The national post office is putting out a framework tender for its sorting halls, and I want us in it. They need a floor-standing six-axis robot arm that lifts parcels and mail trays off a conveyor and stacks them in roll cages. A 30 kg parcel plus gripper makes 40 kg, with its centre 100 mm beyond the tool face. Reach is 2,100 mm from the column's axis to the wrist centre. It should swing at least 300° about its column, do 100°/s on the three main axes and 180°/s on the wrist, and come back to a spot within 0.5 mm. We'd build about 300 a year.

The halls are dusty, so IP54. Supply is 400 V three-phase from a separate cabinet, which another team has. Grippers come from other bidders, so the tool face must be ISO 9409-1-100-6-M8, and they want an 8 mm air hose and 24 V signals brought out on the upper arm. The foot has to land on a 550 mm square steel plate, tapped M16 to whatever pattern you give. Keep the arm under 550 kg for the mezzanine floors. It must hold its load in any pose when power drops, and still know its position after two weeks switched off. Tenders are scored on upkeep too: their own fitters must be able to change any motor with the arm still bolted down.

Price decides half the score, so aim for a factory cost of €18,000 without the cabinet. We have lathes, mills, sheet metal, welding, a paint line and an assembly hall. Forges, foundries, die casters, extruders, moulders, gear cutters, heat treaters and rubber firms are all within a day's drive, and we buy drives from catalogue makers.

---

**What 40 kg at full stretch asks**

I start with the lengths. J2 sits 150 mm ahead of J1, the lower arm is 900 mm, and the wrist centre lies 1,045 mm along the forearm and 160 mm above J3. Straightened out, that is 150 + 900 + √(1,045² + 160²) = 2,107 mm. The tool face is 170 mm past the wrist centre, so the load hangs 270 mm from J5.

At rest the payload alone asks 392 N × 0.27 m = 106 N m of J5, 392 × 1.327 = 520 N m of J3 and 392 × 2.227 = 873 N m of J2. With the links' own weight I estimate 113, 907 and 2,380 N m, and about 113 N m again for J4 with the wrist bent. J1 carries no weight but much inertia. The payload gives 40 × 2.377² = 226 kg m², and the whole arm perhaps 470.

So the elbow's mass matters. I could keep the J3 motor and reducer down at the shoulder and drive the elbow through a parallel link. That takes weight off J2, but the bars add bearings and cut the range, and J2 can carry the difference: 9 kg of motor and 16.5 kg of reducer at 0.9 m are 225 N m. I put the J3 and J4 motors in the elbow.

**Six drives, four motor sizes**

Small lost motion at 2.1 m calls for cycloidal reducers on J1 to J4 and strain-wave units in the wrist, where room is short. Their own main bearings carry the links; at J5 a ball bearing in the far cheek helps.

- J2: a 28 N m motor on the axis and 141:1 give 3,948 N m before losses. The reducer is rated 3,136 N m, against 2,380 needed.
- J1: the same motor through 23:81 teeth and 34.86:1, or 123:1. The peak of 4,900 N m over 470 kg m² reaches full speed in about a quarter of a second.
- J3: 9.5 N m through 30:80 and 55:1 gives 1,393 N m. The reducer is rated 1,100, against 907.
- J4: 3.2 N m at 118:1 gives 378 N m, with a 540 N m reducer.
- J5: the same motor at 100:1, with a 178 N m reducer against 113.
- J6: 1.3 N m at 80:1 gives 104 N m, with an 82 N m reducer.

Sharing motors between J1 and J2, and between J4 and J5, helps the price and the buyer's spares shelf.

**Where the cables go decides where the motors go**

Fifteen lines enter at the foot, and J1 must swing at least 300°, so they rise through the middle of J1. A motor on that axis would block them. It stands 130 mm to one side instead, its flange 5 mm clear of the fixed Ø70 sleeve. J3 and J4 are hollow with offset motors for the same reason. J2 isn't hollow: the harness loops round its outside, which lets the motor sit on the axis without a separate gear pair.

The lower arm stands to one side of the centre plane. A fork round the elbow would carry the load evenly, but it needs two aligned bearings at each end. One side means one casting and one reducer per joint. The price is twist: about 149 kg beyond J3, 215 mm off the arm's middle, is 314 N m. The cables therefore run in a cored tunnel rather than an open groove, so the spine stays a closed box between its two windows.

At the wrist, a J5 motor on the axis would stick far out of the cheek. I lay it 205 mm behind, across the root of the fork, with a 15 mm toothed belt to the reducer. At the 430 N m peak the belt pulls 4.3 N m / 28.6 mm = 150 N. J6 could be driven by shafts and bevels from the forearm, but then J5 and J6 move each other and backlash adds up. A 1.6 kg motor in the tilt body is simpler, with its two cables entering through a hollow trunnion.

**Castings for 300 arms**

Die-casting tools don't pay at 300 a year, and welded links need stress relief and much fitting. Sand castings suit the volume. They ask for 1.2° of draft, 4 mm of stock on most machined faces, and cores for the hollows. Base and turret are ductile iron, which is stiff and cheap where weight hardly moves. The links beyond J2 are A356 aluminium, because iron would more than double their weight on J2. The lower arm is 76 mm deep with triangular pockets 60 mm deep. The forearm has an 8 mm wall. Past its gussets the payload's 296 N m over a section modulus of 88,000 mm³ gives 3.4 MPa, so stiffness rules there.

Round pieces are turned: C45 where a lip seal runs and for the trunnion and J6 housing, 6061 for the J4 ring and J6 plate. Gears are hobbed from 16MnCr5 and case-hardened. Flat plates, gaskets and the shroud's sheets are laser-cut.

The foot is 468 mm square. J2's 7.8 kN m peak, plus the arm's weight at J2's 150 mm offset, makes 8.1 kN m. With the arm swung toward a corner anchor, the opposite one is pulled by about 9 kN, which is light for M16: class 8.8 has a proof load of 91 kN.

Stops on J1 to J3 are 42CrMo4 pins in polyurethane tubes. At J1's peak the pin takes 4,900 / 0.221 = 22 kN, 60 mm above its socket. That is about 620 MPa in Ø28, below the 750 MPa yield of quenched and tempered bar. J2's pins fail that sum: 7,800 / 0.186 = 42 kN at 52 mm gives about 1,010 MPa. They must get thicker or be struck nearer the socket, and the arm's lug be checked with them. In a runaway the pin bends and is renewed, and so spares the reducer.

**Building it and opening it again**

The turret, with the J1 reducer in it, goes down onto the base and is bolted from below. Then come the J1 motor, the J2 drive, lower arm, elbow with the J3 reducer, J4 drive, J3 motor, forearm, hand and wrist drives, with the harness laid in as each link goes on. The underside of the foot is shut before the J1 motor goes in; most other covers go on last.

Each motor comes out with its pinion, pulley or input gear, once its cover is off and the links are propped. J3's comes out before J4's. J6's whole drive leaves through the front of the hand after the tool flange and housing. Two lithium cells behind a hatch in the connector plate keep the turn counts, and either can be changed while the other feeds the encoders.

**Against the brief**

- Reach: met, 2,107 mm against 2,100.
- 40 kg at 100 mm: met on the static figures above; the links' share is an estimate until they are weighed.
- Swing: met, 340° against 300°.
- Speed: met on all but J2, where it isn't shown yet. The motors' top speeds allow 147, 128 and 123°/s on J1 to J3; I rate them 140, 125 and 120, against 100. The wrist is rated 240, 220 and 330, against 180. Lifting at full stretch at 100°/s, J2 takes 2,380 × 1.75 = 4.2 kW before losses from a 4.4 kW motor, so its torque at speed and its heating must be worked out.
- Return within 0.5 mm: to be tested. Backlash in J1's gear pair alone is worth 0.135 mm at the load.
- IP54: to be tested. The closed rooms have gasketed covers. At J4 and J6 a lip seal faces the outside, while J1, J2, J3 and J5 rely there on the seals in their reducers, and J5 also on its sealed ball bearing. The shroud isn't sealed, so the J1 and J2 motors must be tight themselves. The order texts of motors and reducers don't ask for IP54 yet, and must.
- Supply: met, all six motors are 400 V types.
- Tool face, air and 24 V: met. The air and signals end at the elbow.
- Foot: met, 468 mm on the 550 mm plate, tapped M16 in eight places: ±204/±164 and ±117/±192 mm from J1. The connectors reach about 400 mm behind J1, so they overhang the plate.
- Mass: estimated at 450 kg, and nearer 480 when I add up the pieces. Under 550 either way; to be weighed.
- Holding: met. J2's brake holds 50 × 141 = 7,050 N m, J3's 2,930, J4's 531 and J5's 450, the last through its belt, against 2,380, 907, 113 and 113.
- Position memory: met. Six encoders at 50 µA use about 100 mAh in two weeks, a small part of one AA lithium cell.
- Motor changes in place: met, with the propping and order above.
- €18,000: not costed; drives, castings and shop hours must be priced before we tender. Sand castings, shared motors, the direct J2 drive and the one-sided arm serve it.

Some weak spots stay open. The harness is changed whole, which the buyer has yet to be asked about. The controller must limit J3 by J2 to keep the forearm off the turret, so the cabinet team must build that in. The shroud has to come off before the arm is lifted by its eyebolts.

design.py (build123d, millimetres) builds the pieces and their assembly, and ends with product, the parts list, where each made piece names the folder of its shop programs. Part 1 of 5:

FILE: design.py
"""Six-axis floor-mounted industrial arm: 2,100 mm reach, 40 kg payload."""
import math
from functools import cache
from typing import NamedTuple

from build123d import *


# ---------------------------------------------------------------- axes and pose
J2_X, J2_Z = 150, 550  # J2 ahead of J1 and above the floor
ARM_L = 900  # J2 to J3
DROP = 160  # J3 below the forearm's line
FORE_L = 1045  # J3 to the wrist centre
HAND_L = 170  # wrist centre to the flange's face
LEAN, RISE, TILT = 20, 2.3, 7  # lower arm back, forearm up, hand down
RANGE = {"J1": (-170, 170), "J2": (-80, 130), "J3": (-135, 85), "J4": (-180, 180), "J5": (-120, 120), "J6": (-360, 360)}  # from upright, square and straight
# Each range is the axis's own; the controller also limits J3 by J2, so that the forearm clears the turret

FLOOR = Location()
ARM = Pos(J2_X, 0, J2_Z) * Rot(0, -LEAN, 0)
FORE = ARM * Pos(0, 0, ARM_L) * Rot(0, LEAN - RISE, 0) * Pos(0, 0, DROP)
HAND = FORE * Pos(FORE_L, 0, 0) * Rot(0, TILT, 0)

# Planes square to each axis, in the frame of the link that carries them; a station is a distance along the axis.
UP = Plane.XY
ALONG = Plane((0, 0, 0), (0, 1, 0), (1, 0, 0))  # stations are x
ACROSS = Plane((0, 0, 0), (1, 0, 0), (0, 1, 0))  # stations are y
NEAR = Plane.XZ  # stations are -y
AXIS_2 = ACROSS.shift_origin((J2_X, 0, J2_Z))
ARM_TOP = ACROSS.shift_origin((0, 0, ARM_L))
AXIS_3 = ACROSS.shift_origin((0, 0, -DROP))
AXIS_5 = NEAR.shift_origin((FORE_L, 0, 0))

PLAY, WIDE_PLAY = 0.04, 0.1  # of a spigot in its H7 seat, up to and over 100 mm
CLOSE_PLAY = 0.02  # of the J6 reducer's ground case in its pilot
RUN = 0.1  # between the fixed and the turning parts of a bought unit
STOCK = 4  # on cast faces that are machined
DRAFT = 1.2
LEAD_IN = 0.8
EDGE = 0.5  # chamfer on turned edges
BREAK = 0.3  # on the cut edges that a hand meets: by the programs, or by hand where no chamfer mill can follow; it isn't drawn
CUTTER_R = 10  # corners of milled flats
GASKET_T, SQUEEZED = 1, 0.8  # as cut, and under its cover
PITCH = {3: 0.5, 4: 0.7, 5: 0.8, 6: 1, 8: 1.25, 10: 1.5, 12: 1.75, 16: 2}
CLEAR = {3: 3.4, 4: 4.5, 5: 5.5, 6: 6.6, 8: 9, 10: 11, 12: 13.5, 16: 17.5}
HEAD = {3: (5.5, 2.5), 4: (7, 3), 5: (8.5, 4), 6: (10, 5), 8: (13, 6), 10: (16, 8), 12: (18, 10), 16: (24, 14)}  # ISO 4762: head, key
WASHER = {5: (10, 5.3, 1), 6: (12, 6.4, 1.6), 8: (16, 8.4, 1.6), 10: (20, 10.5, 2), 12: (24, 13, 2.5)}  # ISO 7089, 300 HV: outside, bore, thickness
CENTRE = ((0, 0),)
# Cap screws are of class 12.9 and go in with a medium thread locker that also seals; it isn't drawn


def spigot(d):
    return d - (PLAY if d <= 100 else WIDE_PLAY)


def polar(r, angle):
    return r * math.cos(math.radians(angle)), r * math.sin(math.radians(angle))


def circle_of(count, pcd, start=0):
    return tuple(polar(pcd / 2, start + 360 * k / count) for k in range(count))


def corners(u, v, about=(0, 0)):
    return tuple((about[0] + a * u, about[1] + b * v) for a, b in ((1, 1), (-1, 1), (-1, -1), (1, -1)))


def mirrored(points):
    return tuple(dict.fromkeys((u, s * v) for u, v in points for s in (1, -1)))


def beside(axis, offset, angle):
    """A parallel axis, its x pointing back at the first."""
    way = axis.from_local_coords((*polar(1, angle), 0)) - axis.origin
    return Plane(axis.origin + way * offset, -way, axis.z_dir)


def radial(axis, angle, z):
    """An axis that leaves the first one squarely at station z; its stations are radii."""
    return Plane(axis.from_local_coords((0, 0, z)), axis.z_dir, axis.from_local_coords((*polar(1, angle), 0)) - axis.origin)


class Cut(NamedTuple):
    """A machined feature: it starts at station z of its axis and goes depth into the metal; side is the way that the face looks."""
    kind: str  # face, skim, flat, scallop, groove, bore (H7), pocket, sink, drill, blind (with the drill's point), ream, tap, tap through
    d: float | tuple
    depth: float
    axis: Plane
    z: float
    side: int = 1
    at: tuple = CENTRE
    above: float = 0  # metal that stands over the face
    inner: float = 0  # the hole that is there before
    fine: float = 0  # the pitch of a fine thread

    @property
    def pitch(self):
        return self.fine or PITCH[self.d]


class Screws(NamedTuple):
    d: int
    length: int
    at: tuple


class Plug(NamedTuple):
    """A grease plug: a DIN 908 plug's collar squeezes a copper ring on a machined face; a DIN 906 plug has none, and draws tight on its taper thread."""
    d: int
    pitch: float
    length: int
    key: int
    collar: tuple = ()  # diameter, height
    ring: tuple = ()  # DIN 7603 A: outside, bore, thickness


class Motor(NamedTuple):
    """A bought AC servo motor; its flange's face is station 0 and its shaft points to +z."""
    name: str
    frame: int
    corner: int
    flange: int
    pilot: tuple
    screws: Screws
    lengths: tuple  # stator with flange, brake, encoder
    rounds: tuple  # rotor, brake, encoder
    collar: tuple
    shaft: tuple
    key: tuple  # width, height over the shaft
    plugs: tuple  # power, encoder
    outlet: str  # the plugs look toward the "flange", to the "side", or from the encoder's end to the "rear"
    grams: int


class Reducer(NamedTuple):
    """A bought reducer; its output's face is station 0 and its input lies toward +z."""
    name: str
    hub: tuple  # diameter, length
    case: tuple  # from this station: steps of (diameter, to station) for its front, flange and rear
    bore: tuple  # the output's, as steps
    grams: tuple  # case, output, input


class Gear(NamedTuple):
    module: float
    teeth: int
    width: int


class Stop(NamedTuple):
    """Stop pins in their sockets; each stands on station z of the joint's axis and wears a polyurethane tube."""
    d: int
    socket: int
    height: int
    buffer: int
    axis: Plane
    z: int
    r: int
    angles: tuple
    wall: int  # round the socket, where its set screw lies


class Clamp(NamedTuple):
    """A bought two-part cable clamp with a rubber liner; the cables run along its y."""
    size: tuple
    bore: tuple  # width and height, round the cables
    middle: float  # of the bore, above the foot
    screws: Screws
    grip: int
    closed: int  # the liner's bore without cables


# ---------------------------------------------------------------- drives
# The motors have standard flanges; their stepped shafts, oil seals and O-ring grooves are made to order.
MOTOR_180 = Motor("AC servo motor 4.4 kW 400 V, 28 N m, 3000 rpm at most, 180 flange, with PTC thermal protector, 24 V holding brake of 50 N m and 23-bit absolute encoder", 180, 230, 18, (114.3, 3), Screws(12, 35, circle_of(4, 200, 45)), (150, 50, 36), (100, 160, 110), (35, 49), (28, 78), (8, 3), (24, 16), "flange", 22000)
MOTOR_130 = Motor("AC servo motor 2 kW 400 V, 9.5 N m, 3000 rpm at most, 130 flange, with PTC thermal protector, 24 V holding brake of 20 N m and 23-bit absolute encoder", 130, 165, 12, (110, 6), Screws(8, 25, circle_of(4, 145, 45)), (125, 45, 30), (70, 112, 90), (28, 36), (22, 58), (6, 2.5), (20, 14), "flange", 9000)
MOTOR_80 = Motor("AC servo motor 1 kW 400 V, 3.2 N m, 5000 rpm at most, 80 flange, with PTC thermal protector, 24 V holding brake of 4.5 N m and 23-bit absolute encoder", 80, 104, 8, (70, 3), Screws(6, 16, circle_of(4, 90, 45)), (92, 32, 22), (42, 74, 64), (20, 26), (16, 46), (5, 2), (16, 12), "side", 3600)
MOTOR_60 = Motor("AC servo motor 400 W 400 V, 1.3 N m, 5000 rpm at most, 60 flange, with PTC thermal protector, 24 V holding brake of 1.6 N m and 23-bit absolute encoder", 60, 80, 7, (50, 3), Screws(5, 16, circle_of(4, 70, 45)), (62, 30, 25), (30, 56, 50), (17, 13), (14, 30), (5, 2), (14, 12), "rear", 1600)
REAR_PLUGS, REAR_PLUG_L = mirrored(((-10, 12),)), 16
END_SCREW = Screws(6, 16, CENTRE)
WASHER_D, WASHER_T = 36, 3
BACKLASH = 0.1
KEY_ROOM, KEY_R = 0.3, 0.5  # over a key, and the keyway's corners
RATIO = {"J1": 34.86, "J2": 141, "J3": 55, "J4": 59, "J5": 100, "J6": 80}  # of the reducers
PINION = {"J1": Gear(2.5, 23, 32), "J3": Gear(2, 30, 24), "J4": Gear(1.5, 40, 22)}
WHEEL = {"J1": Gear(2.5, 81, 26), "J3": Gear(2, 80, 20), "J4": Gear(1.5, 80, 20)}
MOTOR = {"J1": MOTOR_180, "J2": MOTOR_180, "J3": MOTOR_130, "J4": MOTOR_80, "J5": MOTOR_80, "J6": MOTOR_60}
MOTOR_ANGLE = {"J1": 230, "J3": 225, "J4": 165}  # round the joint's axis
MOTOR_Z = {"J1": 315, "J2": 58, "J3": 42, "J4": 96, "J5": 98, "J6": 88}
WHEEL_Z = {"J1": 240, "J3": 90, "J4": 140}  # the end of the reducer's input tube
WHEEL_SEAT = 4
TUBE = {"J1": (108, 76, 110), "J3": (78, 60, 94), "J4": (64, 44, 94)}  # input tube: outside, bore, length
WHEEL_SCREWS = {"J1": Screws(6, 35, circle_of(6, 92)), "J3": Screws(5, 25, circle_of(6, 69)), "J4": Screws(4, 25, circle_of(6, 54))}
SLEEVE = {"J1": (70, 62, 100, 6, 206), "J3": (56, 48, 84, 5, 180), "J4": (40, 32, 62, 4, 174)}  # outside, bore, flange, its thickness, length beyond it
SLEEVE_PILOT, SLEEVE_RING = 6, {"J1": 104.7, "J3": 207, "J4": 258}  # and the station of each one's O-ring
SLEEVE_SCREWS = {"J1": Screws(5, 16, circle_of(4, 86, 45)), "J3": Screws(5, 16, circle_of(4, 70, 45)), "J4": Screws(4, 12, circle_of(4, 52, 45))}
GUARD_L, GUARD_RIM, GUARD_WALL, GUARD_GRIP = 20, 4, 2.5, 0.1  # a plastic bush with a round mouth keeps the cables off each sleeve's rim
SEAL = {"J1": (70, 85, 8), "J3": (56, 72, 8), "J4": (40, 52, 7), "forearm": (160, 190, 12), "flange": (95, 110, 10)}  # DIN 3760
SEAL_LEAD, SEAL_LEAD_ANGLE = {"J1": 2.2, "J3": 2, "J4": 1.6, "forearm": 3.5, "flange": 2.7}, 25  # the cone that opens each lip, a side
GEAR_BEARING, GEAR_SHOULDER, GEAR_WELL = (120, 150, 16), 126, 104  # 6824 on the hub of the J1 centre gear; the well holds its screws
GEAR_FLOAT = 1  # over that bearing's outer ring: the J1 reducer alone locates the gear along its axis
SEAL_GRIP = 0.3  # of a seal's rubber rim in its H8 bore
SEAL_1_DEPTH = SEAL["J1"][2] + 1  # the J1 seal lies under the motor's flange without touching it
CENTRES = {j: g.module * (g.teeth + WHEEL[j].teeth) / 2 for j, g in PINION.items()}
MOTOR_1, MOTOR_3, MOTOR_4 = (beside(axis, CENTRES[j], MOTOR_ANGLE[j]) for j, axis in (("J1", UP), ("J3", AXIS_3), ("J4", ALONG)))

# Reducers: the output's diameter and face, the case's spigot and flange, and their screws.
HUB_1, HUB_1_Z, SPIGOT_1, CASE_1, CASE_1_Z = 250, 108, 290, 347, (128, 176)
HUB_1_SCREWS, CASE_1_SCREWS = Screws(12, 40, circle_of(12, 190)), Screws(12, 65, circle_of(16, 316, 11.25))
HUB_2, HUB_2_Y, SPIGOT_2, CASE_2, CASE_2_Y = 245, 200, 284, 325, (123, 156)
HUB_2_SCREWS, CASE_2_SCREWS = Screws(12, 45, circle_of(18, 200)), Screws(12, 55, circle_of(16, 304))
DRAW_BOLT, INPUT_2 = Screws(6, 55, CENTRE), (46, 73)
HUB_3, HUB_3_Y, SPIGOT_3, CASE_3, CASE_3_Y = 150, 200, 180, 220, (140, 164)
HUB_3_SCREWS, CASE_3_SCREWS = Screws(10, 45, circle_of(12, 120)), Screws(8, 45, circle_of(12, 202))
HUB_4, HUB_4_X, SPIGOT_4, CASE_4, CASE_4_X = 130, 250, 150, 185, (213, 233)
HUB_4_SCREWS, CASE_4_SCREWS = Screws(8, 25, circle_of(8, 86, 22.5)), Screws(6, 30, circle_of(16, 170))
HUB_5, HUB_5_Y, SPIGOT_5, CASE_5, CASE_5_Y = 80, 65, 113, 138, (92, 106)
HUB_5_SCREWS, CASE_5_SCREWS = Screws(8, 35, circle_of(8, 46)), Screws(6, 25, circle_of(12, 126, 15))
HUB_6, HUB_6_X, CASE_6, CASE_6_X = 66, 148, 107, (99, 120)
HUB_6_SCREWS, CASE_6_SCREWS = Screws(6, 20, circle_of(8, 46, 22.5)), Screws(5, 30, circle_of(10, 96))
DOWELS = {"J1": (10, polar(95, 15)), "J2": (10, polar(100, 10)), "J3": (8, polar(60, 15)), "J4": (6, polar(43, 45)), "J5": (6, polar(33, 22.5)), "J6": (4, (28, 0)), "Forearm": (8, (0, 91))}  # each clocks a link on its drive
DOWEL_GRIP, DOWEL_SLIP = 0.03, 0.1
DOWEL_IN_LINK = ("J5",)  # its reducer is closed at the back, so the pin is pressed into the tilt body, and no force goes through the crossed rollers
SPIGOT_L = {"J1": 38, "J2": 25, "J3": 34, "J4": 63}  # of each case, behind its flange
SPIGOT_RING = {"J1": 16, "J2": 17, "J3": 18, "J4": 9}  # and how far behind it the O-ring lies
CORD, GROOVE = 3, (4.2, 2.4)  # O-rings: cord; the groove's width and depth
THIN_CORD, THIN_GROOVE = 2, (2.7, 1.6)  # under the motors' flanges, round the sleeves and the J4 ring
FACE_RING = {"J1": 125, "J2": 160, "J3": 88, "J4": 62}  # bores of the O-rings in the outputs' faces
# The tubes cushion a slow touch, and the pins bear the drives' peak torque. In a runaway at full speed a pin bends, which limits the blow to about what its reducer bears once, and is then renewed.
STOP_LEAD = {"J2": 15, "J3": 13}  # degrees from the end of the range to a pin's middle
STOP = {"J1": Stop(28, 60, 71, 42, UP, 212, 221, (180,), 15),
        "J2": Stop(28, 42, 64, 42, AXIS_2, 109, 186, (RANGE["J2"][0] - STOP_LEAD["J2"] - 90, RANGE["J2"][1] + STOP_LEAD["J2"] - 90), 14),
        "J3": Stop(20, 48, 53, 34, AXIS_3, 120, 160, (90 - RANGE["J3"][0] + STOP_LEAD["J3"], 90 - RANGE["J3"][1] - STOP_LEAD["J3"]), 12)}
STOPS = {j: tuple(polar(stop.r, a) for a in stop.angles) for j, stop in STOP.items()}
BUFFER_GRIP, LOCK_SCREW = 0.4, (6, 8)
COLLAR_PLUG, BIG_COLLAR_PLUG = Plug(10, 1, 8, 5, (14, 3), (14, 10.2, 1)), Plug(12, 1.5, 12, 6, (17, 3), (16, 12.2, 1.5))
TAPER_PLUG, BIG_TAPER_PLUG = Plug(8, 1, 8, 4), Plug(16, 1.5, 10, 8)  # the taper isn't drawn
PLUG_SEAT, GREASE_WAY = 20, 5  # the spot face under a collar; the passage, whose step no plug can pass
# Grease goes in at each gear room and leaves through the reducer's output, so it passes the discs; J2's leaves by the hub plug.
OUTPUT_PORT = {"J1": (53, 105), "J3": (35, 0), "J4": (26, 0)}  # radius and angle, inside the face's O-ring
ZERO_HOLE = (4, 5)  # J1 and J3 to J6 each have one on both links; a bridge with two pins enters the pair at the axis's zero only
HARNESS_CLAMP = Clamp((54, 20, 45), (29, 29), 22.5, Screws(5, 55, ((22, 0), (-22, 0))), 45, 25)
CHEEK_CLAMP = Clamp((38, 14, 16), (14, 7), 9, Screws(4, 16, ((13, 0), (-13, 0))), 8, 5)

# ---------------------------------------------------------------- base
FOOT, FOOT_T, FOOT_R = 468, 28, 54
WAIST, WAIST_W = 211, 204  # the hollow between two lobes
RELIEF_W, RELIEF_H = 166, 8
DRUM_R, DRUM_H, SHOULDER_H, DRUM_WALL, WELL_R = 198, 168, 36, 14, 177
PLATE_Z = (88, 109)  # the plate inside the drum, under the well
SEAT_Z = 112
BOX_X, BOX_KNEE, BOX_ROOT = -345, -267, -165
BOX_W, BOX_ROOT_W, BOX_TOP, BOX_LOW, BOX_WALL = 274, 174, 154, 115, 9
BOX_MID, BOX_MOUTH = 92, (226, 94)
BOX_ROOF = 12  # keeps the rating plate's threads blind
BOX_FLANGE = 18  # round the mouth; keeps the connector plate's threads blind
KNEE_R, BOX_BLEND, DRUM_BLEND, LUG_BLEND = 20, 8, 6, 4
LUG_W, LUG_TOP = 56, STOP["J1"].z
LUG = ((-272, 140), (-244, LUG_TOP), (-198, LUG_TOP), (-182, 140))
ANCHORS = corners(204, 164) + corners(117, 192)
FIXTURE_HOLES = corners(163, 165) + corners(163, 202)
FIXTURE_WELL = (28, 7)  # under each
BOTTOM_D, BOTTOM_T, BOTTOM_Z = 402, 3, 13  # the cover under the drum, and its seat
BOTTOM_SCREWS = Screws(5, 12, circle_of(12, 388, 15))
DOWEL_HOLES = ((198, 198), (-198, -198))
BOSS_RIM, BOSS_EDGE = 2, 3  # of a boss: how far it is cast over its seat, and its edge's radius
PORT, PORT_Y, BOSS_D = (51, 151), 201, 28  # for flushing the open well round the J1 reducer
OUTLET_1, OUTLET_1_SUNK = radial(UP, OUTPUT_PORT["J1"][1], 97), 3
WEEP = Cut("drill", 5, 24, ACROSS, DRUM_R - 1, at=((0, -SEAT_Z),))  # lets water out of that well
PANEL_T = 5
BOX_PLATE, BOX_T = (262, 122), 10  # thick enough for blind threads
BOX_SCREWS = Screws(5, 20, corners(123, 52, (0, BOX_MID)) + corners(70, 53, (0, BOX_MID)))
PLUGS_AT = ((-32, BOX_MID), (32, BOX_MID))  # heavy connectors, power and signal
PLUG_FOOT, PLUG_FLANGE, PLUG_CUTOUT, PLUG_HOLES, PLUG_HOOD = (43, 113), 5, (35, 86), (16, 51.5), (93, 44)  # size 16B bulkhead housing
AIR_AT, USER_AT = (-97, 122), (-93, 72)
EARTH_SCREW, TERMINAL_T = Screws(4, 5, ((-70, 112),)), 1
BOND_SCREW, BOND_WASHER, BOND_SEAT, TERMINAL_END = Screws(4, 10, CENTRE), (8, 4.3, 0.8), 36, (16, 4)  # earth points on the castings, each on a bare spot face
BASE_BOND = (-125, 85)
AIR_THREAD, AIR_HEX = 12, 16
USER_D, USER_FOOT, USER_FLANGE, USER_HOLES = 24, (33, 33), 3, 13
BOARD, BOARD_T, BOARD_AT, STANDOFF_L, STANDOFF_STUD = (50, 86), 1.6, (84, BOX_MID), 20, 5
BOARD_HOLES, BOARD_DRILL, BOARD_R = corners(21, 39), 3.2, 2
BOARD_PLUGS = tuple((-19, 25 - 10 * k) for k in range(6))
CELLS_AT, CELL_PEG, CELL_PEG_D = (-4, 14), (6, 23.24), 2.64  # two AA holders, each with two pegs
HATCH, HATCH_T, HATCH_WINDOW, HATCH_AT = (56, 88), 3, (40, 66), (BOARD_AT[0] + sum(CELLS_AT) / 2, BOX_MID)  # over the cells
HATCH_SCREWS = Screws(4, 8, tuple((HATCH_AT[0], BOX_MID + s * 38.5) for s in (1, -1)))
LABEL, LABEL_T, LABEL_AT = (48, 80), 1, (-308, 20)
LABEL_SCREWS = Screws(3, 5, corners(19, 35, LABEL_AT))

# ---------------------------------------------------------------- turret and shroud
NECK_R, DECK_Z = 178.5, (297, 311)
GEAR_ROOM_1, PINION_ROOM, PINION_WAY = (218, 284), 37, 68
GEAR_ROOM_2_Y = 91
CHEEK_Y, DISC_R = 61, 184
LEG = ((-95, 311), (215, 311), (290, 431), (150, 550), (-20, 620))
ZERO_R, ZERO_D, ZERO_LUG = 219, 8, (15, 32, 24)  # the zeroing pin; its lug's tip radius, half foot and thickness
DOG_X, DOG_W, DOG_Z = 257, 30, (262, 335)
GATE_PAD, GATE_Y = (56, 24), 180  # where the runner is cut off
DECK_PLUGS, DECK_SEAT_Z = ((122, -22), (58, -108)), 309
# The robot is lifted by a four-leg chain sling on ISO 3266 eyebolts, with the shroud off, J2 at -65 and J3 at 75, and the hook 2.8 m above the foot.
# The legs then straddle the forearm, and the centre of mass hangs at least 80 mm inside them.
EYE_D, EYE_THREAD, EYE_SEAT, EYE_BOSS, EYE_LUG_T = 16, 30, 36, 42, 20
EYE_LUGS = (((-185, -200), DECK_Z[0] + EYE_LUG_T), ((-218, 140), DECK_SEAT_Z))  # place and height of each seat: two on lugs behind the deck
DECK_EYE, CHEEK_EYE = ((50, -150), DECK_SEAT_Z), ((0, 99), 676)  # and two over blind threads
TURRET_TOOLING = (-176, 113)  # a hole in the far lug
DECK_WAY, DECK_CLAMP_R = -35, 156  # where the cables of the J1 and J2 motors are clamped
CHEEK_PLUG = ((0, -104),)
SHROUD_Y, SHROUD_T = (-288, 59), 1.5
WELD_PLAY = 2  # of its screws in their holes
SHROUD_X, SHROUD_Z = -213, 293
HIP_R, SLOPE, NOSE_R, CHIN_R, CHIN_FROM, CHIN_TO, LAND = 80, 20, 185, 320, 10, -45.5, 3
FLOOR_SCREWS = Screws(6, 16, ((140, -140), (-140, -140)))
BACK_T, BACK_X, BACK_Z, BACK_FLANGE = 5, 26, 322, 36
BACK_SCREWS = Screws(6, 16, ((10, -600), (10, -500), (-50, -380)))
REAR_SCREWS = Screws(5, 8, ((34, 360), (34, 530)))
GROMMET_AT, GROMMET_D = (-138, 400), 60
SHELF_AT, SHELF_W, SHELF_LEG = (-152, 140, 363), 60, 41  # where the turret's harness clamp stands
SHELF_SCREWS = Screws(5, 10, tuple((SHELF_AT[0] + s * 18, 30 - SHELF_AT[2]) for s in (1, -1)))

# ---------------------------------------------------------------- lower arm
ARM_Y = (177, 253)
ARM_HUBS = (153, 108)
ARM_EDGE = ((141, 45), (104, 870))  # half width at two heights
STRIP, RIB, POCKET_DEPTH, POCKET_R = 41, 10, 60, 6
INNER_NODES, OUTER_NODES = (150, 325, 500, 662, 810), (95, 232, 414, 582, 738)
WEB_2_Y, WEB_3_Y = 225, 224
NOSE_3_Y = HUB_3_Y - 4  # the floor of the recess round the J3 reducer's nose
TUNNEL_W, TUNNEL_Y, TUNNEL_Z, WINDOW_L = 52, (204, 241), (200, 775), 100  # the harness runs in the spine, which stays a closed box between two windows
TUNNEL_TOE = (28, 138)  # width and end of the hollow that lightens the spine under the lower clamp
ZERO_BLOCK, ZERO_BLOCK_Y, ZERO_CHAMFER = (54, 200, 238), 135, 6  # width, and from where to where along the arm
STOP_LUG, STOP_LUG_Y = (46, 166, 206), 149  # the J2 buffers strike the middle of its flat sides, far enough out on their pins to fold them before the lug yields
STOP_BLOCK, STOP_BLOCK_Y = (32, 728, 772), 150  # for J3
BLOCK_R, BLOCK_BLEND = 3, 4
ARM_BOND, ARM_BOND_Y = (52, -250), ARM_Y[1] - 2
TOOLING_HOLES = mirrored(((124, 60), (-ARM_L - 78, 50)))  # along and across the arm
CLAMP_Z = (170, 805)

# ---------------------------------------------------------------- elbow: y, rear, front, bottom, top, rear radius, front radius
ELBOW_NEAR = ((0, -245, 146, -283, 93, 170, 50), (-40, -244, 145, -280, 92, 168, 50), (-80, -243, 142, -270, 89, 163, 50), (-110, -241, 138, -255, 82, 153, 48), (-140, -236, 128, -231, 64, 128, 42),
              (-160, -227, 115, -199, 39, 98, 34), (-172, -216, 102, -164, 8, 68, 26), (-179, -203, 90, -125, -25, 41, 17), (-182, -190, 80, -95, -52, 20, 8))
ELBOW_FAR = (ELBOW_NEAR[0], (25, -237, 145, -280, 87, 171, 50), (44, -226, 142, -274, 78, 170, 50), (56, -208, 134, -262, 64, 162, 48))
BROW = 0.15  # the front leans forward by this slope
ELBOW_WALL, ELBOW_ROOM_Y = 8, 44
SEAM_TURN, SEAM_RISE, SEAM_AT = 33, 23, 84
SEAM = Plane.XZ.rotated((-SEAM_RISE, 0, 0)).rotated((0, 0, -SEAM_TURN)).offset(SEAM_AT)
DOME_SCREWS = Screws(5, 16, ((-20, 57), (62, 54), (164, -6), (119, -135), (24, -240), (-85, -283), (-182, -196), (-190, -74), (-122, 25)))
DOME_SEAT, DOME_SINK, DOME_BOSS = 6, 16, 25
BARREL_R, BARREL_X = 120, (80, 125, 198)
BLISTERS = ((61, 152, 12), (45, 195, 16))  # radius, front, rounding
CONE_R = (127, 116)
GEAR_ROOM_3, GEAR_ROOM_4 = (66, 109), (116, 160)
BULKHEAD_X, GEAR_DRUM_D, GALLERY = 132, 170, (200, 144, 184)  # the wall behind the barrel, the drum on it that holds the J4 gears, and the hollow round the reducer
MOTOR_PAD = {"J3": 162, "J4": 100}
PAD_WEB, PAD_WEB_Z = (400, 140), 60  # ties the J4 pad to the shell and holds the motor's outer threads
ELBOW_CLAMP_AT, ELBOW_CLAMP_X, CLAMP_PAD = (-16, -72), 74, (60, 26)  # on a pad of that drum
PAD, PAD_HOLES, PAD_STOCK = (15, 72), 24, 3
ELBOW_PADS, ELBOW_PAD_Z = ((10, -16), (62, -18)), 101
FILLER, FILLER_Z = (170, -52), 115
ELBOW_PLUG, ELBOW_PLUG_Y = ((-24, 0),), 124  # over the J3 pinion
PANEL_X, PANEL, PANEL_AT = 114, (66, 92), (-87, -172)
PANEL_SCREWS = Screws(4, 14, corners(27, 40, PANEL_AT))
PANEL_AIR, PANEL_USER = ((-74, -148), (-100, -148)), (-87, -186)
RING_D, RING_X, RING_PILOT = 238, 255, (160, 6)
BARREL_RING_X = 194.7
RING_SCREWS = Screws(6, 70, circle_of(8, 224, 10))
ADAPTER_D, ADAPTER_X, ADAPTER_PILOT = 206, (236, 258, 271), (110, 4)
ADAPTER_LEAD_ANGLE = 30  # the steepest of ISO 6194, so that the cone ends well before the seal's lip

# ---------------------------------------------------------------- forearm: x, y0, y1, half height, fullness
FORE_ROWS = ((296, -69, 69, 69, 2), (450, -67, 67, 67, 2), (570, -65, 65, 65, 2), (650, -67, 66, 66, 2), (710, -78, 68, 67, 2.3), (770, -98, 72, 67, 3), (830, -110, 82, 67, 4.5), (880, -110, 96, 67, 5.5), (925, -110, 97, 67, 6))
FORE_WALL = 8
COLLAR_R, COLLAR_X = 104, 300
FORE_SCREWS = Screws(8, 40, tuple(p for k, p in enumerate(circle_of(16, 182)) if k % 4))
GUSSET, GUSSET_T, GUSSET_BLEND = ((298, 55), (298, 100), (342, 99), (560, 61), (560, 55)), 14, 6
MARK = (29, 42, 107)  # the zeroing pad on the collar
PEG, PEG_T = ((272, -100), (276, -142), (292, -142), (298, -100)), 16
FORE_PADS = ((607, 70), (797, 74), (845, 74))
FORK_X, FORK_GAP = 895, 146
NEAR_CHEEK, NEAR_Y = ((810, 69), (FORE_L, 88)), 122
FAR_CHEEK, FAR_Y = ((940, 72), (FORE_L, 62)), 100
NEAR_SCREWS = Screws(5, 25, mirrored(((748, 0), (766, 44), (883, 67.5), (999, 77), (1125, 0))))
FAR_SCREWS = Screws(4, 14, mirrored(((874, 0), (940, 66), (1020, 58.5), (1101, 0))))
NEAR_COVER_Y, NEAR_SEAT_Y, NEAR_LEAN = 158, 137, 7
OVAL, OVAL_R, OVAL_Y = (848, 1040), (53, 43), 178
FAR_COVER_Y, FAR_SEAT_Y, COVER_WALL = 117, 106, 5
NEAR_RIM_W, FAR_RIM_W = 18, 16
BELT_CENTRES, BELT_W, BELT_T = 205, 15, 2  # HTD 590-5M-15
MOTOR_5 = beside(AXIS_5, BELT_CENTRES, 180)
PULLEY_TEETH, PULLEY_D, PULLEY_RIM, PULLEY_L, PULLEY_FLANGE, TOOTH_GAP = 36, 56.15, 62, 22, 4, (3.05, 2.2, 4.2)  # a gap's width, depth and mouth
MOUNT, MOUNT_T, MOUNT_SLOT = (92, 106), 8, (4, 5.8)
MOUNT_SCREWS, MOUNT_WASHER = Screws(5, 20, corners(18, 48.5)), (13, 5.3, 2)
JACK, JACK_T, JACK_X, JACK_SCREW = (12, 38), 10, 58, (5, 20)  # the block whose screw pushes the motor plate and holds the belt's tension
JACK_SCREWS = Screws(4, 20, ((JACK_X, 12), (JACK_X, -12)))
BAY, BAY_WALL, BAY_STOCK = (92, 86), 16, 3  # milled round the J5 motor, with room for the whole travel of the slots
PLUG_WAY = ((58, 40), (-53, 0))  # lets the J5 motor in and out with its plugs on
CASE_5_THREAD = 11  # stays blind in the near cheek; the J5 case screws stand on washers
CHEEK_CLAMP_AT, CHEEK_CLAMP_Y = (950, 5), 89
BEARING, BEARING_Y, BEARING_GRIP = (80, 100, 10), 75, 0.02  # 6816-2RS on an m5 seat
BEARING_BOSS, BEARING_BOSS_Y = 112, 71  # on the far cheek's inner face; it carries the bearing's shoulder
BEARING_FLOAT = 0.4  # either way: the J5 reducer alone locates the hand along its axis
TRUNNION_PLAY = 0.4  # the bearing centres the trunnion before its screws are drawn tight
SNAP_RING, SNAP_GROOVE = (102.1, 95.3, 2.5), 2.6  # SB 100: outside, bore, thickness

# ---------------------------------------------------------------- hand
TILT_X, TILT_H, TILT_Y, TILT_R = (-95, 60, 72, 92), 124, 68, 71
TILT_ROOM, TILT_EDGE = (84, 104), 5
TRUNNION_PILOT, TRUNNION_BORE, TRUNNION_FLANGE = (62, 4), 52, (85, 4)
TRUNNION_SCREWS = Screws(4, 30, circle_of(6, 70, 30))
HUB_5_SEAT, HUB_5_WASHER = 44, (60, 20, 3)  # one steel washer under all the hub's screws
TAIL, TAIL_T = (126, 118), 3
TAIL_SCREWS = Screws(4, 12, corners(54, 49))
PLATE_6_PILOT, PLATE_6_RECESS = 108, 3  # the recess centres the J6 reducer on its motor
HOUSING_6 = ((142, 112), (124, 142))  # diameter, to x
HOUSING_SCREWS = Screws(4, 30, circle_of(16, 133))
FLANGE_D, FLANGE_T, FLANGE_RECESS, FLANGE_PCD, FLANGE_PIN = 125, 11, (63, 6), 100, 8  # ISO 9409-1-100-6-M8
FLANGE_NECK, FLANGE_THREAD, FLANGE_PIN_L = (116, 143), 14, 10  # threads and pin hole are blind


# ================================================================ modelling helpers
def rod(d, axis, z0, z1, at=(0, 0), d1=None):
    """A cylinder, or a cone that ends at d1, between two stations."""
    start = Plane(axis.from_local_coords((*at, z0)), axis.x_dir, axis.z_dir * math.copysign(1, z1 - z0))
    return Solid.make_cylinder(d / 2, abs(z1 - z0), start) if d1 is None else Solid.make_cone(d / 2, d1 / 2, abs(z1 - z0), start)


def tapered(d, length):
    return d - 2 * abs(length) * math.tan(math.radians(DRAFT))


def pin(d, axis, z0, z1, at=(0, 0)):
    """A cast boss with draft toward z1."""
    return rod(d, axis, z0, z1, at, tapered(d, z1 - z0))


def outline(points, r=0):
    with BuildSketch() as sketch:
        with BuildLine():
            Polyline(*points, close=True)
        make_face()
        if r:
            fillet(sketch.vertices(), r)
    return sketch.face()


def rounded(size, r, at=(0, 0)):
    with BuildSketch() as sketch:
        with Locations(at):
            RectangleRounded(*size, r)
    return sketch.face()


def egg(ends, grow=0):
    """Two circles on the x axis, (x, r) each, and their tangents."""
    (x0, r0), (x1, r1) = ((x, r + grow) for x, r in ends)
    c = (r0 - r1) / (x1 - x0)
    s = math.sqrt(1 - c * c)
    a, b = (x0 + r0 * c, r0 * s), (x1 + r1 * c, r1 * s)
    with BuildSketch() as sketch:
        with BuildLine():
            Line(a, b)
            ThreePointArc(b, (x1 + r1, 0), (b[0], -b[1]))
            Line((b[0], -b[1]), (a[0], -a[1]))
            ThreePointArc((a[0], -a[1]), (x0 - r0, 0), a)
        make_face()
    return sketch.face()


def arc_chain(loop, inset, count=24):
    """A face bounded by arcs that follow a flat convex loop, inset inside it."""
    middle, points = loop.center(CenterOf.BOUNDING_BOX), []
    for k in range(2 * count):
        point, across = loop @ (k / count / 2), (loop % (k / count / 2)).cross(Vector(0, 0, 1))
        points.append(tuple(point + across * math.copysign(inset, across.dot(middle - point)))[:2])
    face = Face(Wire([Edge.make_three_point_arc(points[k - 2], points[k - 1], points[k]) for k in range(0, 2 * count, 2)]))
    return face if face.normal_at().Z > 0 else -face


def prism(face, axis, z0, z1, taper=0):
    """A face swept between two stations; it narrows toward z1 by taper."""
    laid = axis.offset(z0).from_local_coords(face)
    way = axis.z_dir * (z1 - z0)
    if not taper:
        return Solid.extrude(laid, way)
    return Solid.extrude_taper(laid if laid.normal_at().dot(way) > 0 else -laid, way, taper)


def lens(face, axis, z0, z1, parting=0):
    """A face on a casting's parting, swept to both stations with draft."""
    return prism(face, axis, parting, z0, DRAFT).fuse(prism(face, axis, parting, z1, DRAFT))


def blend(axis, *sections):
    """A ruled loft through (face, station) pairs."""
    return Solid.make_loft([axis.offset(z).from_local_coords(face).outer_wire() for face, z in sections], ruled=True)


def eased(solid, axis, side, r):
    """The solid with the edges of its end face rounded."""
    faces = solid.faces().sort_by(Axis(axis.origin, axis.z_dir))
    return solid.fillet(r, faces[-1 if side > 0 else 0].outer_wire().edges())


def blended(body, boss, r, beyond):
    """Two solids as one, blended along that part of their seam whose edges' middles pass the test beyond."""
    both = body + boss
    return both.solid().fillet(r, [e for e in new_edges(body, boss, combined=both) if beyond(e.center())])


def cutters(cuts):
    """The room that each machined feature takes."""
    for cut in cuts:
        kind, d, depth, axis, z, side, at, above, inner, _ = cut
        top, floor = z + side * above, z - side * depth
        for point in at:
            if kind in ("skim", "flat"):
                yield prism(rounded(d, CUTTER_R, point), axis, floor, top)
            elif kind == "face" and inner:
                yield rod(d, axis, floor, top, point).cut(rod(inner, axis, floor, top, point))
            else:
                yield rod(d, axis, floor, top, point)
            if kind == "bore":
                yield rod(d + 2 * LEAD_IN, axis, z, z - side * LEAD_IN, point, d)
            if kind == "blind":
                yield rod(d, axis, floor, floor - side * 0.3 * d, point, 0)
            if kind == "tap":
                yield rod(round(d - cut.pitch, 1), axis, floor, floor - side * 3 * cut.pitch, point)


def machine(cuts):
    """Takes the features out of the part that is being built."""
    if cuts:
        add(list(cutters(cuts)), clean=False, mode=Mode.SUBTRACT)


def taps(screws, grip, axis, z, side=1, above=0):
    """Blind threads for screws that clamp grip, two pitches deeper than their tips."""
    return Cut("tap", screws.d, math.ceil(screws.length - grip + 2 * PITCH[screws.d]), axis, z, side, screws.at, above)


def tapped_through(screws, depth, axis, z, side=1):
    return Cut("tap through", screws.d, depth, axis, z, side, screws.at)


def holes(screws, depth, axis, z, side=1, above=0):
    return Cut("drill", CLEAR[screws.d], depth, axis, z, side, screws.at, above)


def dowel_hole(name, depth, axis, z, side=1, tight=False):
    """A slip hole, or a tight one for the piece that keeps the pin."""
    d, at = DOWELS[name]
    return Cut("ream", d - DOWEL_GRIP if tight else d + DOWEL_SLIP, depth, axis, z, side, (at,))


def plug_thread(plug, axis, z, side=1, at=CENTRE, sunk=0):
    return Cut("tap", plug.d, sunk + plug.length + 2 * plug.pitch, axis, z, side, at, fine=plug.pitch)


def plug_seat(axis, z, side=1, at=CENTRE, above=STOCK):
    return Cut("sink", PLUG_SEAT, 0, axis, z, side, at, above)


def grease_port(axis, z, depth, side=1, at=CENTRE, plug=COLLAR_PLUG, sunk=0):
    return [Cut("drill", GREASE_WAY, depth, axis, z, side, at), plug_thread(plug, axis, z, side, at, sunk)]


def zero_hole(axis, angle, z, r):
    d, depth = ZERO_HOLE
    return Cut("ream", d, depth + 1, radial(axis, angle, z), r + 1)


def stop_locks(joint):
    """The axis of each stop pin's set screw; its stations count from the pin's middle."""
    stop = STOP[joint]
    return [radial(stop.axis.shift_origin(stop.axis.from_local_coords((*at, 0))), a - 90 * (joint == "J1"), stop.z - stop.socket / 2) for at, a in zip(STOPS[joint], stop.angles)]


def stop_sockets(joint):
    stop = STOP[joint]
    return [Cut("bore" if stop.d > 25 else "ream", stop.d, stop.socket, stop.axis, stop.z, at=(at,)) for at in STOPS[joint]]


def lock_threads(joint):
    stop = STOP[joint]
    return [Cut("tap through", LOCK_SCREW[0], stop.wall + 2, axis, stop.d / 2 + stop.wall + 1) for axis in stop_locks(joint)]


def clamp_screws(clamp, at, turn=0):
    return clamp.screws._replace(at=tuple((at[0] + u, at[1] + v) for x, _ in clamp.screws.at for u, v in [polar(x, turn)]))


def bond_point(axis, z, side, at, above):
    return [Cut("sink", BOND_SEAT, 0, axis, z, side, (at,), above), taps(BOND_SCREW._replace(at=(at,)), TERMINAL_T + BOND_WASHER[2], axis, z, side)]


def ring_groove(d, axis, z, side=1):
    """For a thin O-ring in a bore, round the middle station z."""
    width, depth = THIN_GROOVE
    return Cut("groove", d + 2 * depth, width, axis, z + side * width / 2, side)


def motor_seat(motor, axis, z, side, pad, wall):
    """The face, pilot, shaft way and threads that take a motor."""
    return [Cut("bore", motor.pilot[0], motor.pilot[1] + 1, axis, z, side, above=STOCK), Cut("pocket", PINION_WAY, wall - motor.pilot[1], axis, z - side * (motor.pilot[1] + 1), side),
            Cut("face", pad, 0, axis, z, side, above=STOCK, inner=motor.pilot[0] - 2), taps(motor.screws, motor.flange, axis, z, side)]


def contour(steps, inside=False, edge=EDGE):
    """(radius, z) along the steps (diameter, to z), with the corners that stand out chamfered."""
    way, points, z0 = (-1 if inside else 1), [], 0
    for k, (d, z1) in enumerate(steps):
        r = d / 2
        first = k == 0 or way * (d - steps[k - 1][0]) > 0
        last = k == len(steps) - 1 or way * (d - steps[k + 1][0]) > 0
        points += [(r - way * edge, z0), (r, z0 + edge)] if first else [(r, z0)]
        points += [(r, z1 - edge), (r - way * edge, z1)] if last else [(r, z1)]
        z0 = z1
    return points


class Round(NamedTuple):
    """A round piece from z = 0 up: its outside and its bore as steps (diameter, to z), and its holes."""
    outside: tuple
    bore: tuple = ()
    cuts: tuple = ()
    lead: tuple = ()  # the end (-1 or 1) that enters a lip seal, and its cone's depth
    lead_angle: float = SEAL_LEAD_ANGLE


def skin_of(piece):
    points = contour(piece.outside)
    if piece.lead:
        end, depth = piece.lead
        (_, z), (r, _), *rest = points[::-end]
        points = [(r - depth, z), (r, z - end * depth / math.tan(math.radians(piece.lead_angle))), *rest][::-end]
    return points


def turned(piece):
    length = piece.outside[-1][1]
    inside = contour(piece.bore, True) if piece.bore else [(0, 0), (0, length)]
    with BuildPart() as part:
        with BuildSketch(Plane.XZ):
            with BuildLine():
                Polyline(*skin_of(piece), *inside[::-1], close=True)
            make_face()
        revolve(axis=Axis.Z)
        machine(piece.cuts)
    return part.part


def plate(face, thickness, cuts=()):
    with BuildPart() as part:
        add(prism(face, UP, 0, thickness))
        machine(cuts)
    return part.part


def even(rows, count):
    """Rows at even steps, on curves that pass through the given ones and never overshoot them."""
    steps = [math.hypot(b[0] - a[0], max(abs(v - u) for u, v in zip(a[1:5], b[1:5]))) for a, b in zip(rows, rows[1:])]
    rates = [[(v - u) / h for u, v in zip(a, b)] for a, b, h in zip(rows, rows[1:], steps)]
    slopes = [rates[0], *([2 * p * q / (p + q) if p * q > 0 else 0 for p, q in zip(a, b)] for a, b in zip(rates, rates[1:])), rates[-1]]
    for i in range(count):
        s, k = i * sum(steps) / (count - 1), 0
        while k < len(steps) - 1 and s > steps[k]:
            s, k = s - steps[k], k + 1
        t, h = s / steps[k], steps[k]
        yield [(1 + 2 * t) * (1 - t) ** 2 * a + t * (1 - t) ** 2 * h * p + t * t * (3 - 2 * t) * b + t * t * (t - 1) * h * q for a, b, p, q in zip(rows[k], rows[k + 1], slopes[k], slopes[k + 1])]


# ================================================================ base
def hood(width, top):
    """The connector box's section, with draft and round upper edges."""
    lean = tapered(width, top - FOOT_T) / 2
    with BuildSketch() as sketch:
        add(outline(((-width / 2, FOOT_T), (width / 2, FOOT_T), (lean, top), (-lean, top))))
        fillet(sketch.vertices().group_by(Axis.Y)[-1], 8)
    return sketch.face()

@cache
def base_skin():
    half, tip = FOOT / 2, WAIST_W / 2
    with BuildSketch() as foot:
        RectangleRounded(FOOT, FOOT, FOOT_R)
        hollow = (tip ** 2 + (half - WAIST) ** 2) / (2 * (half - WAIST))
        with Locations(*(polar(WAIST + hollow, a) for a in (0, 90, 270))):
            Circle(hollow, mode=Mode.SUBTRACT)
    root, top = (tapered(2 * DRUM_R, height) / 2 for height in (DRUM_BLEND, DRUM_H - SHOULDER_H - FOOT_T))
    box = blend(ALONG, *((hood(w, z), x) for w, z, x in ((BOX_W, BOX_TOP, BOX_X - STOCK), (BOX_W, BOX_TOP, BOX_KNEE), (BOX_ROOT_W, BOX_LOW, BOX_ROOT))))
    box = box.fillet(KNEE_R, [e for e in box.edges() if abs(e.center().X - BOX_KNEE) < 1 and e.center().Z > FOOT_T + 1])
    body = blended(pin(2 * DRUM_R, UP, FOOT_T, DRUM_H), box, BOX_BLEND, lambda p: p.Z > FOOT_T + 1)
    with BuildPart() as part:
        add(prism(foot.face(), UP, FOOT_T, -STOCK, DRAFT))
        for turn in (0, 90):
            relief = outline(((-RELIEF_W / 2 - STOCK, -STOCK), (RELIEF_W / 2 + STOCK, -STOCK), (RELIEF_W / 2 - RELIEF_H, RELIEF_H), (RELIEF_H - RELIEF_W / 2, RELIEF_H)))
            add(prism(relief, NEAR, -FOOT, FOOT).rotate(Axis.Z, turn), mode=Mode.SUBTRACT)
        add([rod(FIXTURE_WELL[0], UP, -STOCK, FIXTURE_WELL[1], at, FIXTURE_WELL[0] - 4) for at in FIXTURE_HOLES], mode=Mode.SUBTRACT)
        add(body)  # the foot's rim and the box's lower edge lie sharp on the parting
        with BuildSketch(Plane.XZ):
            with BuildLine():
                RadiusArc((DRUM_R + DRUM_BLEND, FOOT_T), (root, FOOT_T + DRUM_BLEND), DRUM_BLEND + 0.5)
                Polyline((root, FOOT_T + DRUM_BLEND), (WELL_R, FOOT_T), (DRUM_R + DRUM_BLEND, FOOT_T))
            make_face()
        revolve(axis=Axis.Z)
        with BuildSketch(Plane.XZ):
            with BuildLine():
                RadiusArc((top, DRUM_H - SHOULDER_H), (WELL_R + 3, DRUM_H), -50)
                Polyline((WELL_R + 3, DRUM_H), (DRUM_R + 4, DRUM_H), (DRUM_R + 4, DRUM_H - SHOULDER_H), (top, DRUM_H - SHOULDER_H))
            make_face()
        revolve(axis=Axis.Z, mode=Mode.SUBTRACT)
        add(eased(rod(BOSS_D, NEAR, WELL_R - 20, PORT_Y + BOSS_RIM, PORT), NEAR, 1, BOSS_EDGE + BOSS_RIM))
        (x0, z0), (x1, z1), (x2, _), (x3, _) = LUG
        lug = blend(UP, (rounded((x3 - x0, LUG_W + 4), 5, ((x0 + x3) / 2, 0)), z0 - 25), (rounded((x3 - x0, LUG_W + 3), 5, ((x0 + x3) / 2, 0)), z0),
                    (rounded((x2 - x1, LUG_W), 5, ((x1 + x2) / 2, 0)), z1 + STOCK))
        add(blended(box, lug, LUG_BLEND, lambda p: True))
        add(eased(rod(2 * WELL_R + 3, UP, DRUM_H + 1, PLATE_Z[1], d1=2 * WELL_R), UP, -1, 3), mode=Mode.SUBTRACT)
        add(pin(HUB_1 + 18, UP, PLATE_Z[1], SEAT_Z + STOCK))
    return part.part


@cache
def base_room(prints=0):
    """The hollow under the drum, and the way from it to the connector box"""
    w, root = BOX_W - 2 * BOX_WALL - 4, BOX_ROOT_W - 2 * BOX_WALL - 6
    d, low, top = 2 * (DRUM_R - DRUM_WALL), FOOT_T + BOX_WALL, BOX_TOP - BOX_ROOF
    way = lambda width, z1: rounded((width, z1 - low), 8, (0, (low + z1) / 2))
    with BuildPart() as part:
        add([eased(pin(d, UP, RELIEF_H + 1, PLATE_Z[0] - 2), UP, 1, 8), pin(BOTTOM_D + 6, UP, RELIEF_H + 1, -STOCK - 1 - prints)])
        add(blend(ALONG, (way(w, top), BOX_X + BOX_FLANGE), (way(w, top), BOX_KNEE - 3), (way(root + 14, BOX_LOW - 6), BOX_ROOT - 24), (way(root - 10, PLATE_Z[0] - 3), BOX_ROOT - 14), (way(root - 20, PLATE_Z[0] - 4), BOX_ROOT + 20)))
        add(prism(rounded(BOX_MOUTH, 8, (0, BOX_MID)), ALONG, BOX_X + BOX_FLANGE + 1, BOX_X - STOCK - 1))
    return part.part


BASE_CUTS = [
    Cut("skim", (170, 170), 0, UP, 0, -1, corners(155, 155), STOCK),
    Cut("face", BOTTOM_D + 2, 0, UP, BOTTOM_Z, -1, above=STOCK, inner=2 * (DRUM_R - DRUM_WALL - STOCK)),
    taps(BOTTOM_SCREWS, BOTTOM_T + SQUEEZED, UP, BOTTOM_Z, -1),
    Cut("sink", 24, 0, UP, PLATE_Z[0], -1, HUB_1_SCREWS.at, STOCK),
    Cut("bore", HUB_1, SEAT_Z - HUB_1_Z, UP, SEAT_Z, above=STOCK),
    Cut("bore", SLEEVE["J1"][0], HUB_1_Z - PLATE_Z[0] + 3, UP, HUB_1_Z),
    Cut("face", HUB_1 + 22, 0, UP, SEAT_Z, above=STOCK, inner=HUB_1 - 4),
    holes(HUB_1_SCREWS, HUB_1_Z - PLATE_Z[0], UP, HUB_1_Z),
    ring_groove(SLEEVE["J1"][0], UP, SLEEVE_RING["J1"]),
    dowel_hole("J1", HUB_1_Z - PLATE_Z[0] + 3, UP, HUB_1_Z),
    taps(SLEEVE_SCREWS["J1"], SLEEVE["J1"][3], UP, HUB_1_Z),
    Cut("sink", 36, 1.5, UP, FOOT_T, at=ANCHORS),
    Cut("drill", 18, FOOT_T, UP, 0, -1, ANCHORS),
    Cut("ream", 10, FOOT_T, UP, 0, -1, DOWEL_HOLES),
    Cut("skim", (60, 80), 0, UP, LUG_TOP, at=STOPS["J1"], above=STOCK),
    *stop_sockets("J1"),
    Cut("drill", 6, HUB_1_Z - OUTLET_1.origin.Z, UP, HUB_1_Z, at=(polar(*OUTPUT_PORT["J1"]),)),
    *bond_point(UP, PLATE_Z[0], -1, BASE_BOND, STOCK),
    taps(LABEL_SCREWS, LABEL_T, UP, BOX_TOP),
    Cut("flat", (2 * BOSS_D, BOSS_D), BOSS_D + 2, UP, PORT[1] + BOSS_D / 2, at=((PORT[0], -PORT_Y - BOSS_D / 2),), above=1),  # its side is the inspection plug's seat
    Cut("skim", (BOX_W + 30, 150), 0, ALONG, BOX_X, -1, ((0, BOX_MID),), STOCK),
    taps(BOX_SCREWS, BOX_T + SQUEEZED, ALONG, BOX_X, -1),
]
BASE_JIG = [Cut("drill", 8, FOOT_T - FIXTURE_WELL[1], UP, FOOT_T, at=FIXTURE_HOLES), WEEP, *lock_threads("J1"), zero_hole(UP, 90, 125, DRUM_R - 2),
            *grease_port(NEAR, PORT_Y + BOSS_RIM, 36, at=(PORT,), sunk=BOSS_RIM),
            Cut("blind", 14, DRUM_R - OUTPUT_PORT["J1"][0] + 2, OUTLET_1, DRUM_R), plug_thread(BIG_TAPER_PLUG, OUTLET_1, DRUM_R, sunk=OUTLET_1_SUNK)]


def make_base():
    with BuildPart() as part:
        add(base_skin())
        add(base_room(), mode=Mode.SUBTRACT)
        machine(BASE_JIG + BASE_CUTS)
    return part.part


def through(d, at, thickness, kind="drill"):
    return Cut(kind, d, thickness, UP, thickness, at=tuple(at))


def socket_screws(at):
    return Screws(3, 8, corners(USER_HOLES, USER_HOLES, at))


BOARD_POSTS = tuple((BOARD_AT[0] + u, BOARD_AT[1] + v) for u, v in BOARD_HOLES)
PLUG_SCREWS = Screws(4, 10, tuple(p for at in PLUGS_AT for p in corners(*PLUG_HOLES, at)))
CONNECTOR_PLATE_CUTS = [through(CLEAR[5], BOX_SCREWS.at, BOX_T), through(AIR_THREAD, [AIR_AT], BOX_T, "tap through"), through(USER_D + 0.5, [USER_AT], BOX_T),
                        taps(PLUG_SCREWS, PLUG_FLANGE + SQUEEZED, UP, 0, -1), taps(socket_screws(USER_AT), USER_FLANGE + SQUEEZED, UP, 0, -1),
                        taps(Screws(3, STANDOFF_STUD, BOARD_POSTS), 0, UP, BOX_T), taps(EARTH_SCREW, TERMINAL_T, UP, BOX_T), taps(HATCH_SCREWS, HATCH_T + SQUEEZED, UP, 0, -1)]


def make_connector_plate():
    with BuildPart() as part:
        add(plate(rounded(BOX_PLATE, 6, (0, BOX_MID)), BOX_T, CONNECTOR_PLATE_CUTS))
        add([prism(rounded(PLUG_CUTOUT, 3, at), UP, 0, BOX_T) for at in PLUGS_AT], mode=Mode.SUBTRACT)
        add(prism(rounded(HATCH_WINDOW, 5, HATCH_AT), UP, 0, BOX_T), mode=Mode.SUBTRACT)
    return part.part


def make_battery_hatch():
    return plate(rounded(HATCH, 6, HATCH_AT), HATCH_T, [through(CLEAR[4], HATCH_SCREWS.at, HATCH_T)])


def make_hatch_gasket():
    with BuildPart() as part:
        add(plate(rounded(HATCH, 6, HATCH_AT), GASKET_T, [through(CLEAR[4], HATCH_SCREWS.at, GASKET_T)]))
        add(prism(rounded(HATCH_WINDOW, 5, HATCH_AT), UP, 0, GASKET_T), mode=Mode.SUBTRACT)
    return part.part


def make_connector_gasket():
    with BuildPart() as part:
        add(plate(rounded(BOX_PLATE, 6, (0, BOX_MID)), GASKET_T, [through(CLEAR[5], BOX_SCREWS.at, GASKET_T)]))
        add(prism(rounded(BOX_MOUTH, 8, (0, BOX_MID)), UP, 0, GASKET_T), mode=Mode.SUBTRACT)
    return part.part


def make_bottom_cover():
    return plate(Face(Wire.make_circle(BOTTOM_D / 2)), BOTTOM_T, [through(CLEAR[5], BOTTOM_SCREWS.at, BOTTOM_T)])


def make_bottom_gasket():
    return plate(Face(Wire.make_circle(BOTTOM_D / 2)), GASKET_T, [through(2 * (DRUM_R - DRUM_WALL), CENTRE, GASKET_T), through(CLEAR[5], BOTTOM_SCREWS.at, GASKET_T)])


def make_rating_plate():
    return plate(rounded(LABEL, 3, LABEL_AT), LABEL_T, [through(CLEAR[3], LABEL_SCREWS.at, LABEL_T)])


def make_battery_board():
    pegs = [(x + s * CELL_PEG[0], s * CELL_PEG[1]) for x in CELLS_AT for s in (1, -1)]
    return plate(rounded(BOARD, BOARD_R), BOARD_T, [through(BOARD_DRILL, BOARD_HOLES, BOARD_T), through(CELL_PEG_D, pegs, BOARD_T)])


# ================================================================ turret and shroud
STOP_BOSS_2 = STOP["J2"].d + 2 * STOP["J2"].wall
DECK_CLAMP_AT = polar(DECK_CLAMP_R, DECK_WAY)


@cache
def turret_upright():
    """The cheek that carries J2, with its pads and lugs."""
    back = CASE_2_Y[0]
    tip, foot, thick = ZERO_LUG
    with BuildPart() as part:
        add(eased(rod(2 * DISC_R, AXIS_2, CHEEK_Y, back), AXIS_2, 1, 4))
        add(prism(outline(LEG), NEAR, -CHEEK_Y, STOCK - back))
        add([pin(CASE_2 + 8, AXIS_2, back, back + STOCK), pin(MOTOR_180.corner + 4, AXIS_2, CHEEK_Y, MOTOR_Z["J2"] - STOCK)])
        add([rod(STOP_BOSS_2, AXIS_2, CHEEK_Y, STOP["J2"].z + STOCK, at) for at in STOPS["J2"]])
        add([pin(24, ACROSS, CHEEK_Y, MOTOR_Z["J2"] - STOCK, at) for at in BACK_SCREWS.at])
        add(rod(EYE_BOSS, UP, J2_Z + DISC_R / 3, CHEEK_EYE[1] + BOSS_RIM, CHEEK_EYE[0]))
        add(prism(egg(((DISC_R - 12, foot), (ZERO_R - 2, tip))).rotate(Axis.Z, -90), AXIS_2, CHEEK_Y, CHEEK_Y + thick))
        add(eased(rod(SPIGOT_2 - 2 * STOCK, AXIS_2, back + STOCK, GEAR_ROOM_2_Y), AXIS_2, -1, 4), mode=Mode.SUBTRACT)
    return part.part


def deck_lug(at, root, tip):
    """A tongue from the deck's rim to a place; root and tip are its radii."""
    return egg(((NECK_R - 20, root), (math.hypot(*at), tip))).rotate(Axis.Z, math.degrees(math.atan2(at[1], at[0])))


@cache
def turret_skin():
    low, top = DECK_Z
    with BuildSketch() as pad:
        with Locations(MOTOR_1.location):
            RectangleRounded(MOTOR_180.frame + 4, MOTOR_180.frame + 4, 28)
    with BuildPart() as part:
        add([pin(2 * NECK_R, UP, low, CASE_1_Z[1] - STOCK), pin(2 * NECK_R, UP, low, top)])
        add([prism(pad.face(), UP, low, MOTOR_Z["J1"] + STOCK), pin(SEAL["J1"][1] + 18, UP, low, MOTOR_Z["J1"])])
        add(prism(rounded(GATE_PAD, 3, (0, -low)), ACROSS, NECK_R - 12, GATE_Y + STOCK))
        add(prism(rounded((LEG[1][0] - LEG[0][0], CASE_2_Y[0] - STOCK - CHEEK_Y), 1, ((LEG[0][0] + LEG[1][0]) / 2, (CASE_2_Y[0] - STOCK + CHEEK_Y) / 2)), UP, low, top + 1))
        dog = rounded((DOG_X - NECK_R + 20, DOG_W), 6, ((DOG_X + NECK_R - 20) / 2, 0))
        add([prism(dog, UP, low, z, DRAFT) for z in DOG_Z])
        for at in FLOOR_SCREWS.at:
            add([prism(deck_lug(at, 26, 14), UP, low, top - 1), pin(22, UP, low, SHROUD_Z - 1, at)])
        for at, z in EYE_LUGS:
            tongue = lambda height: deck_lug(at, tapered(2 * EYE_BOSS, height) / 2, tapered(EYE_BOSS + 4, height) / 2)
            add([blend(UP, (tongue(0), low), (tongue(end - low), end)) for end in (z - EYE_LUG_T, z + BOSS_RIM) if end != low])
    return part.part


@cache
def turret_room(prints=0):
    """The grease room of the J1 gears"""
    with BuildPart() as part:
        d, mouth = SPIGOT_1 - 2 * STOCK + 1, CASE_1_Z[1] - STOCK
        add([eased(pin(d, UP, mouth, GEAR_ROOM_1[1]), UP, 1, 8), pin(d, UP, mouth, mouth - 1 - prints)])
        add(eased(rod(2 * PINION_ROOM, MOTOR_1, *GEAR_ROOM_1), UP, -1, 4))
    return part.part


*SEAT_1, MOTOR_1_TAPS = motor_seat(MOTOR_180, MOTOR_1, MOTOR_Z["J1"], 1, MOTOR_180.corner + 12, MOTOR_Z["J1"] - GEAR_ROOM_1[1])
TURRET_JIG = [*lock_threads("J2"), zero_hole(UP, 90, 200, NECK_R - 2), taps(clamp_screws(HARNESS_CLAMP, DECK_CLAMP_AT, DECK_WAY - 90), HARNESS_CLAMP.grip, UP, DECK_Z[1]),
              *(Cut("tap through", EYE_D, EYE_LUG_T, UP, z, at=(at,)) for at, z in EYE_LUGS), *(Cut("tap", EYE_D, EYE_THREAD, UP, z, at=(at,)) for at, z in (DECK_EYE, CHEEK_EYE))]
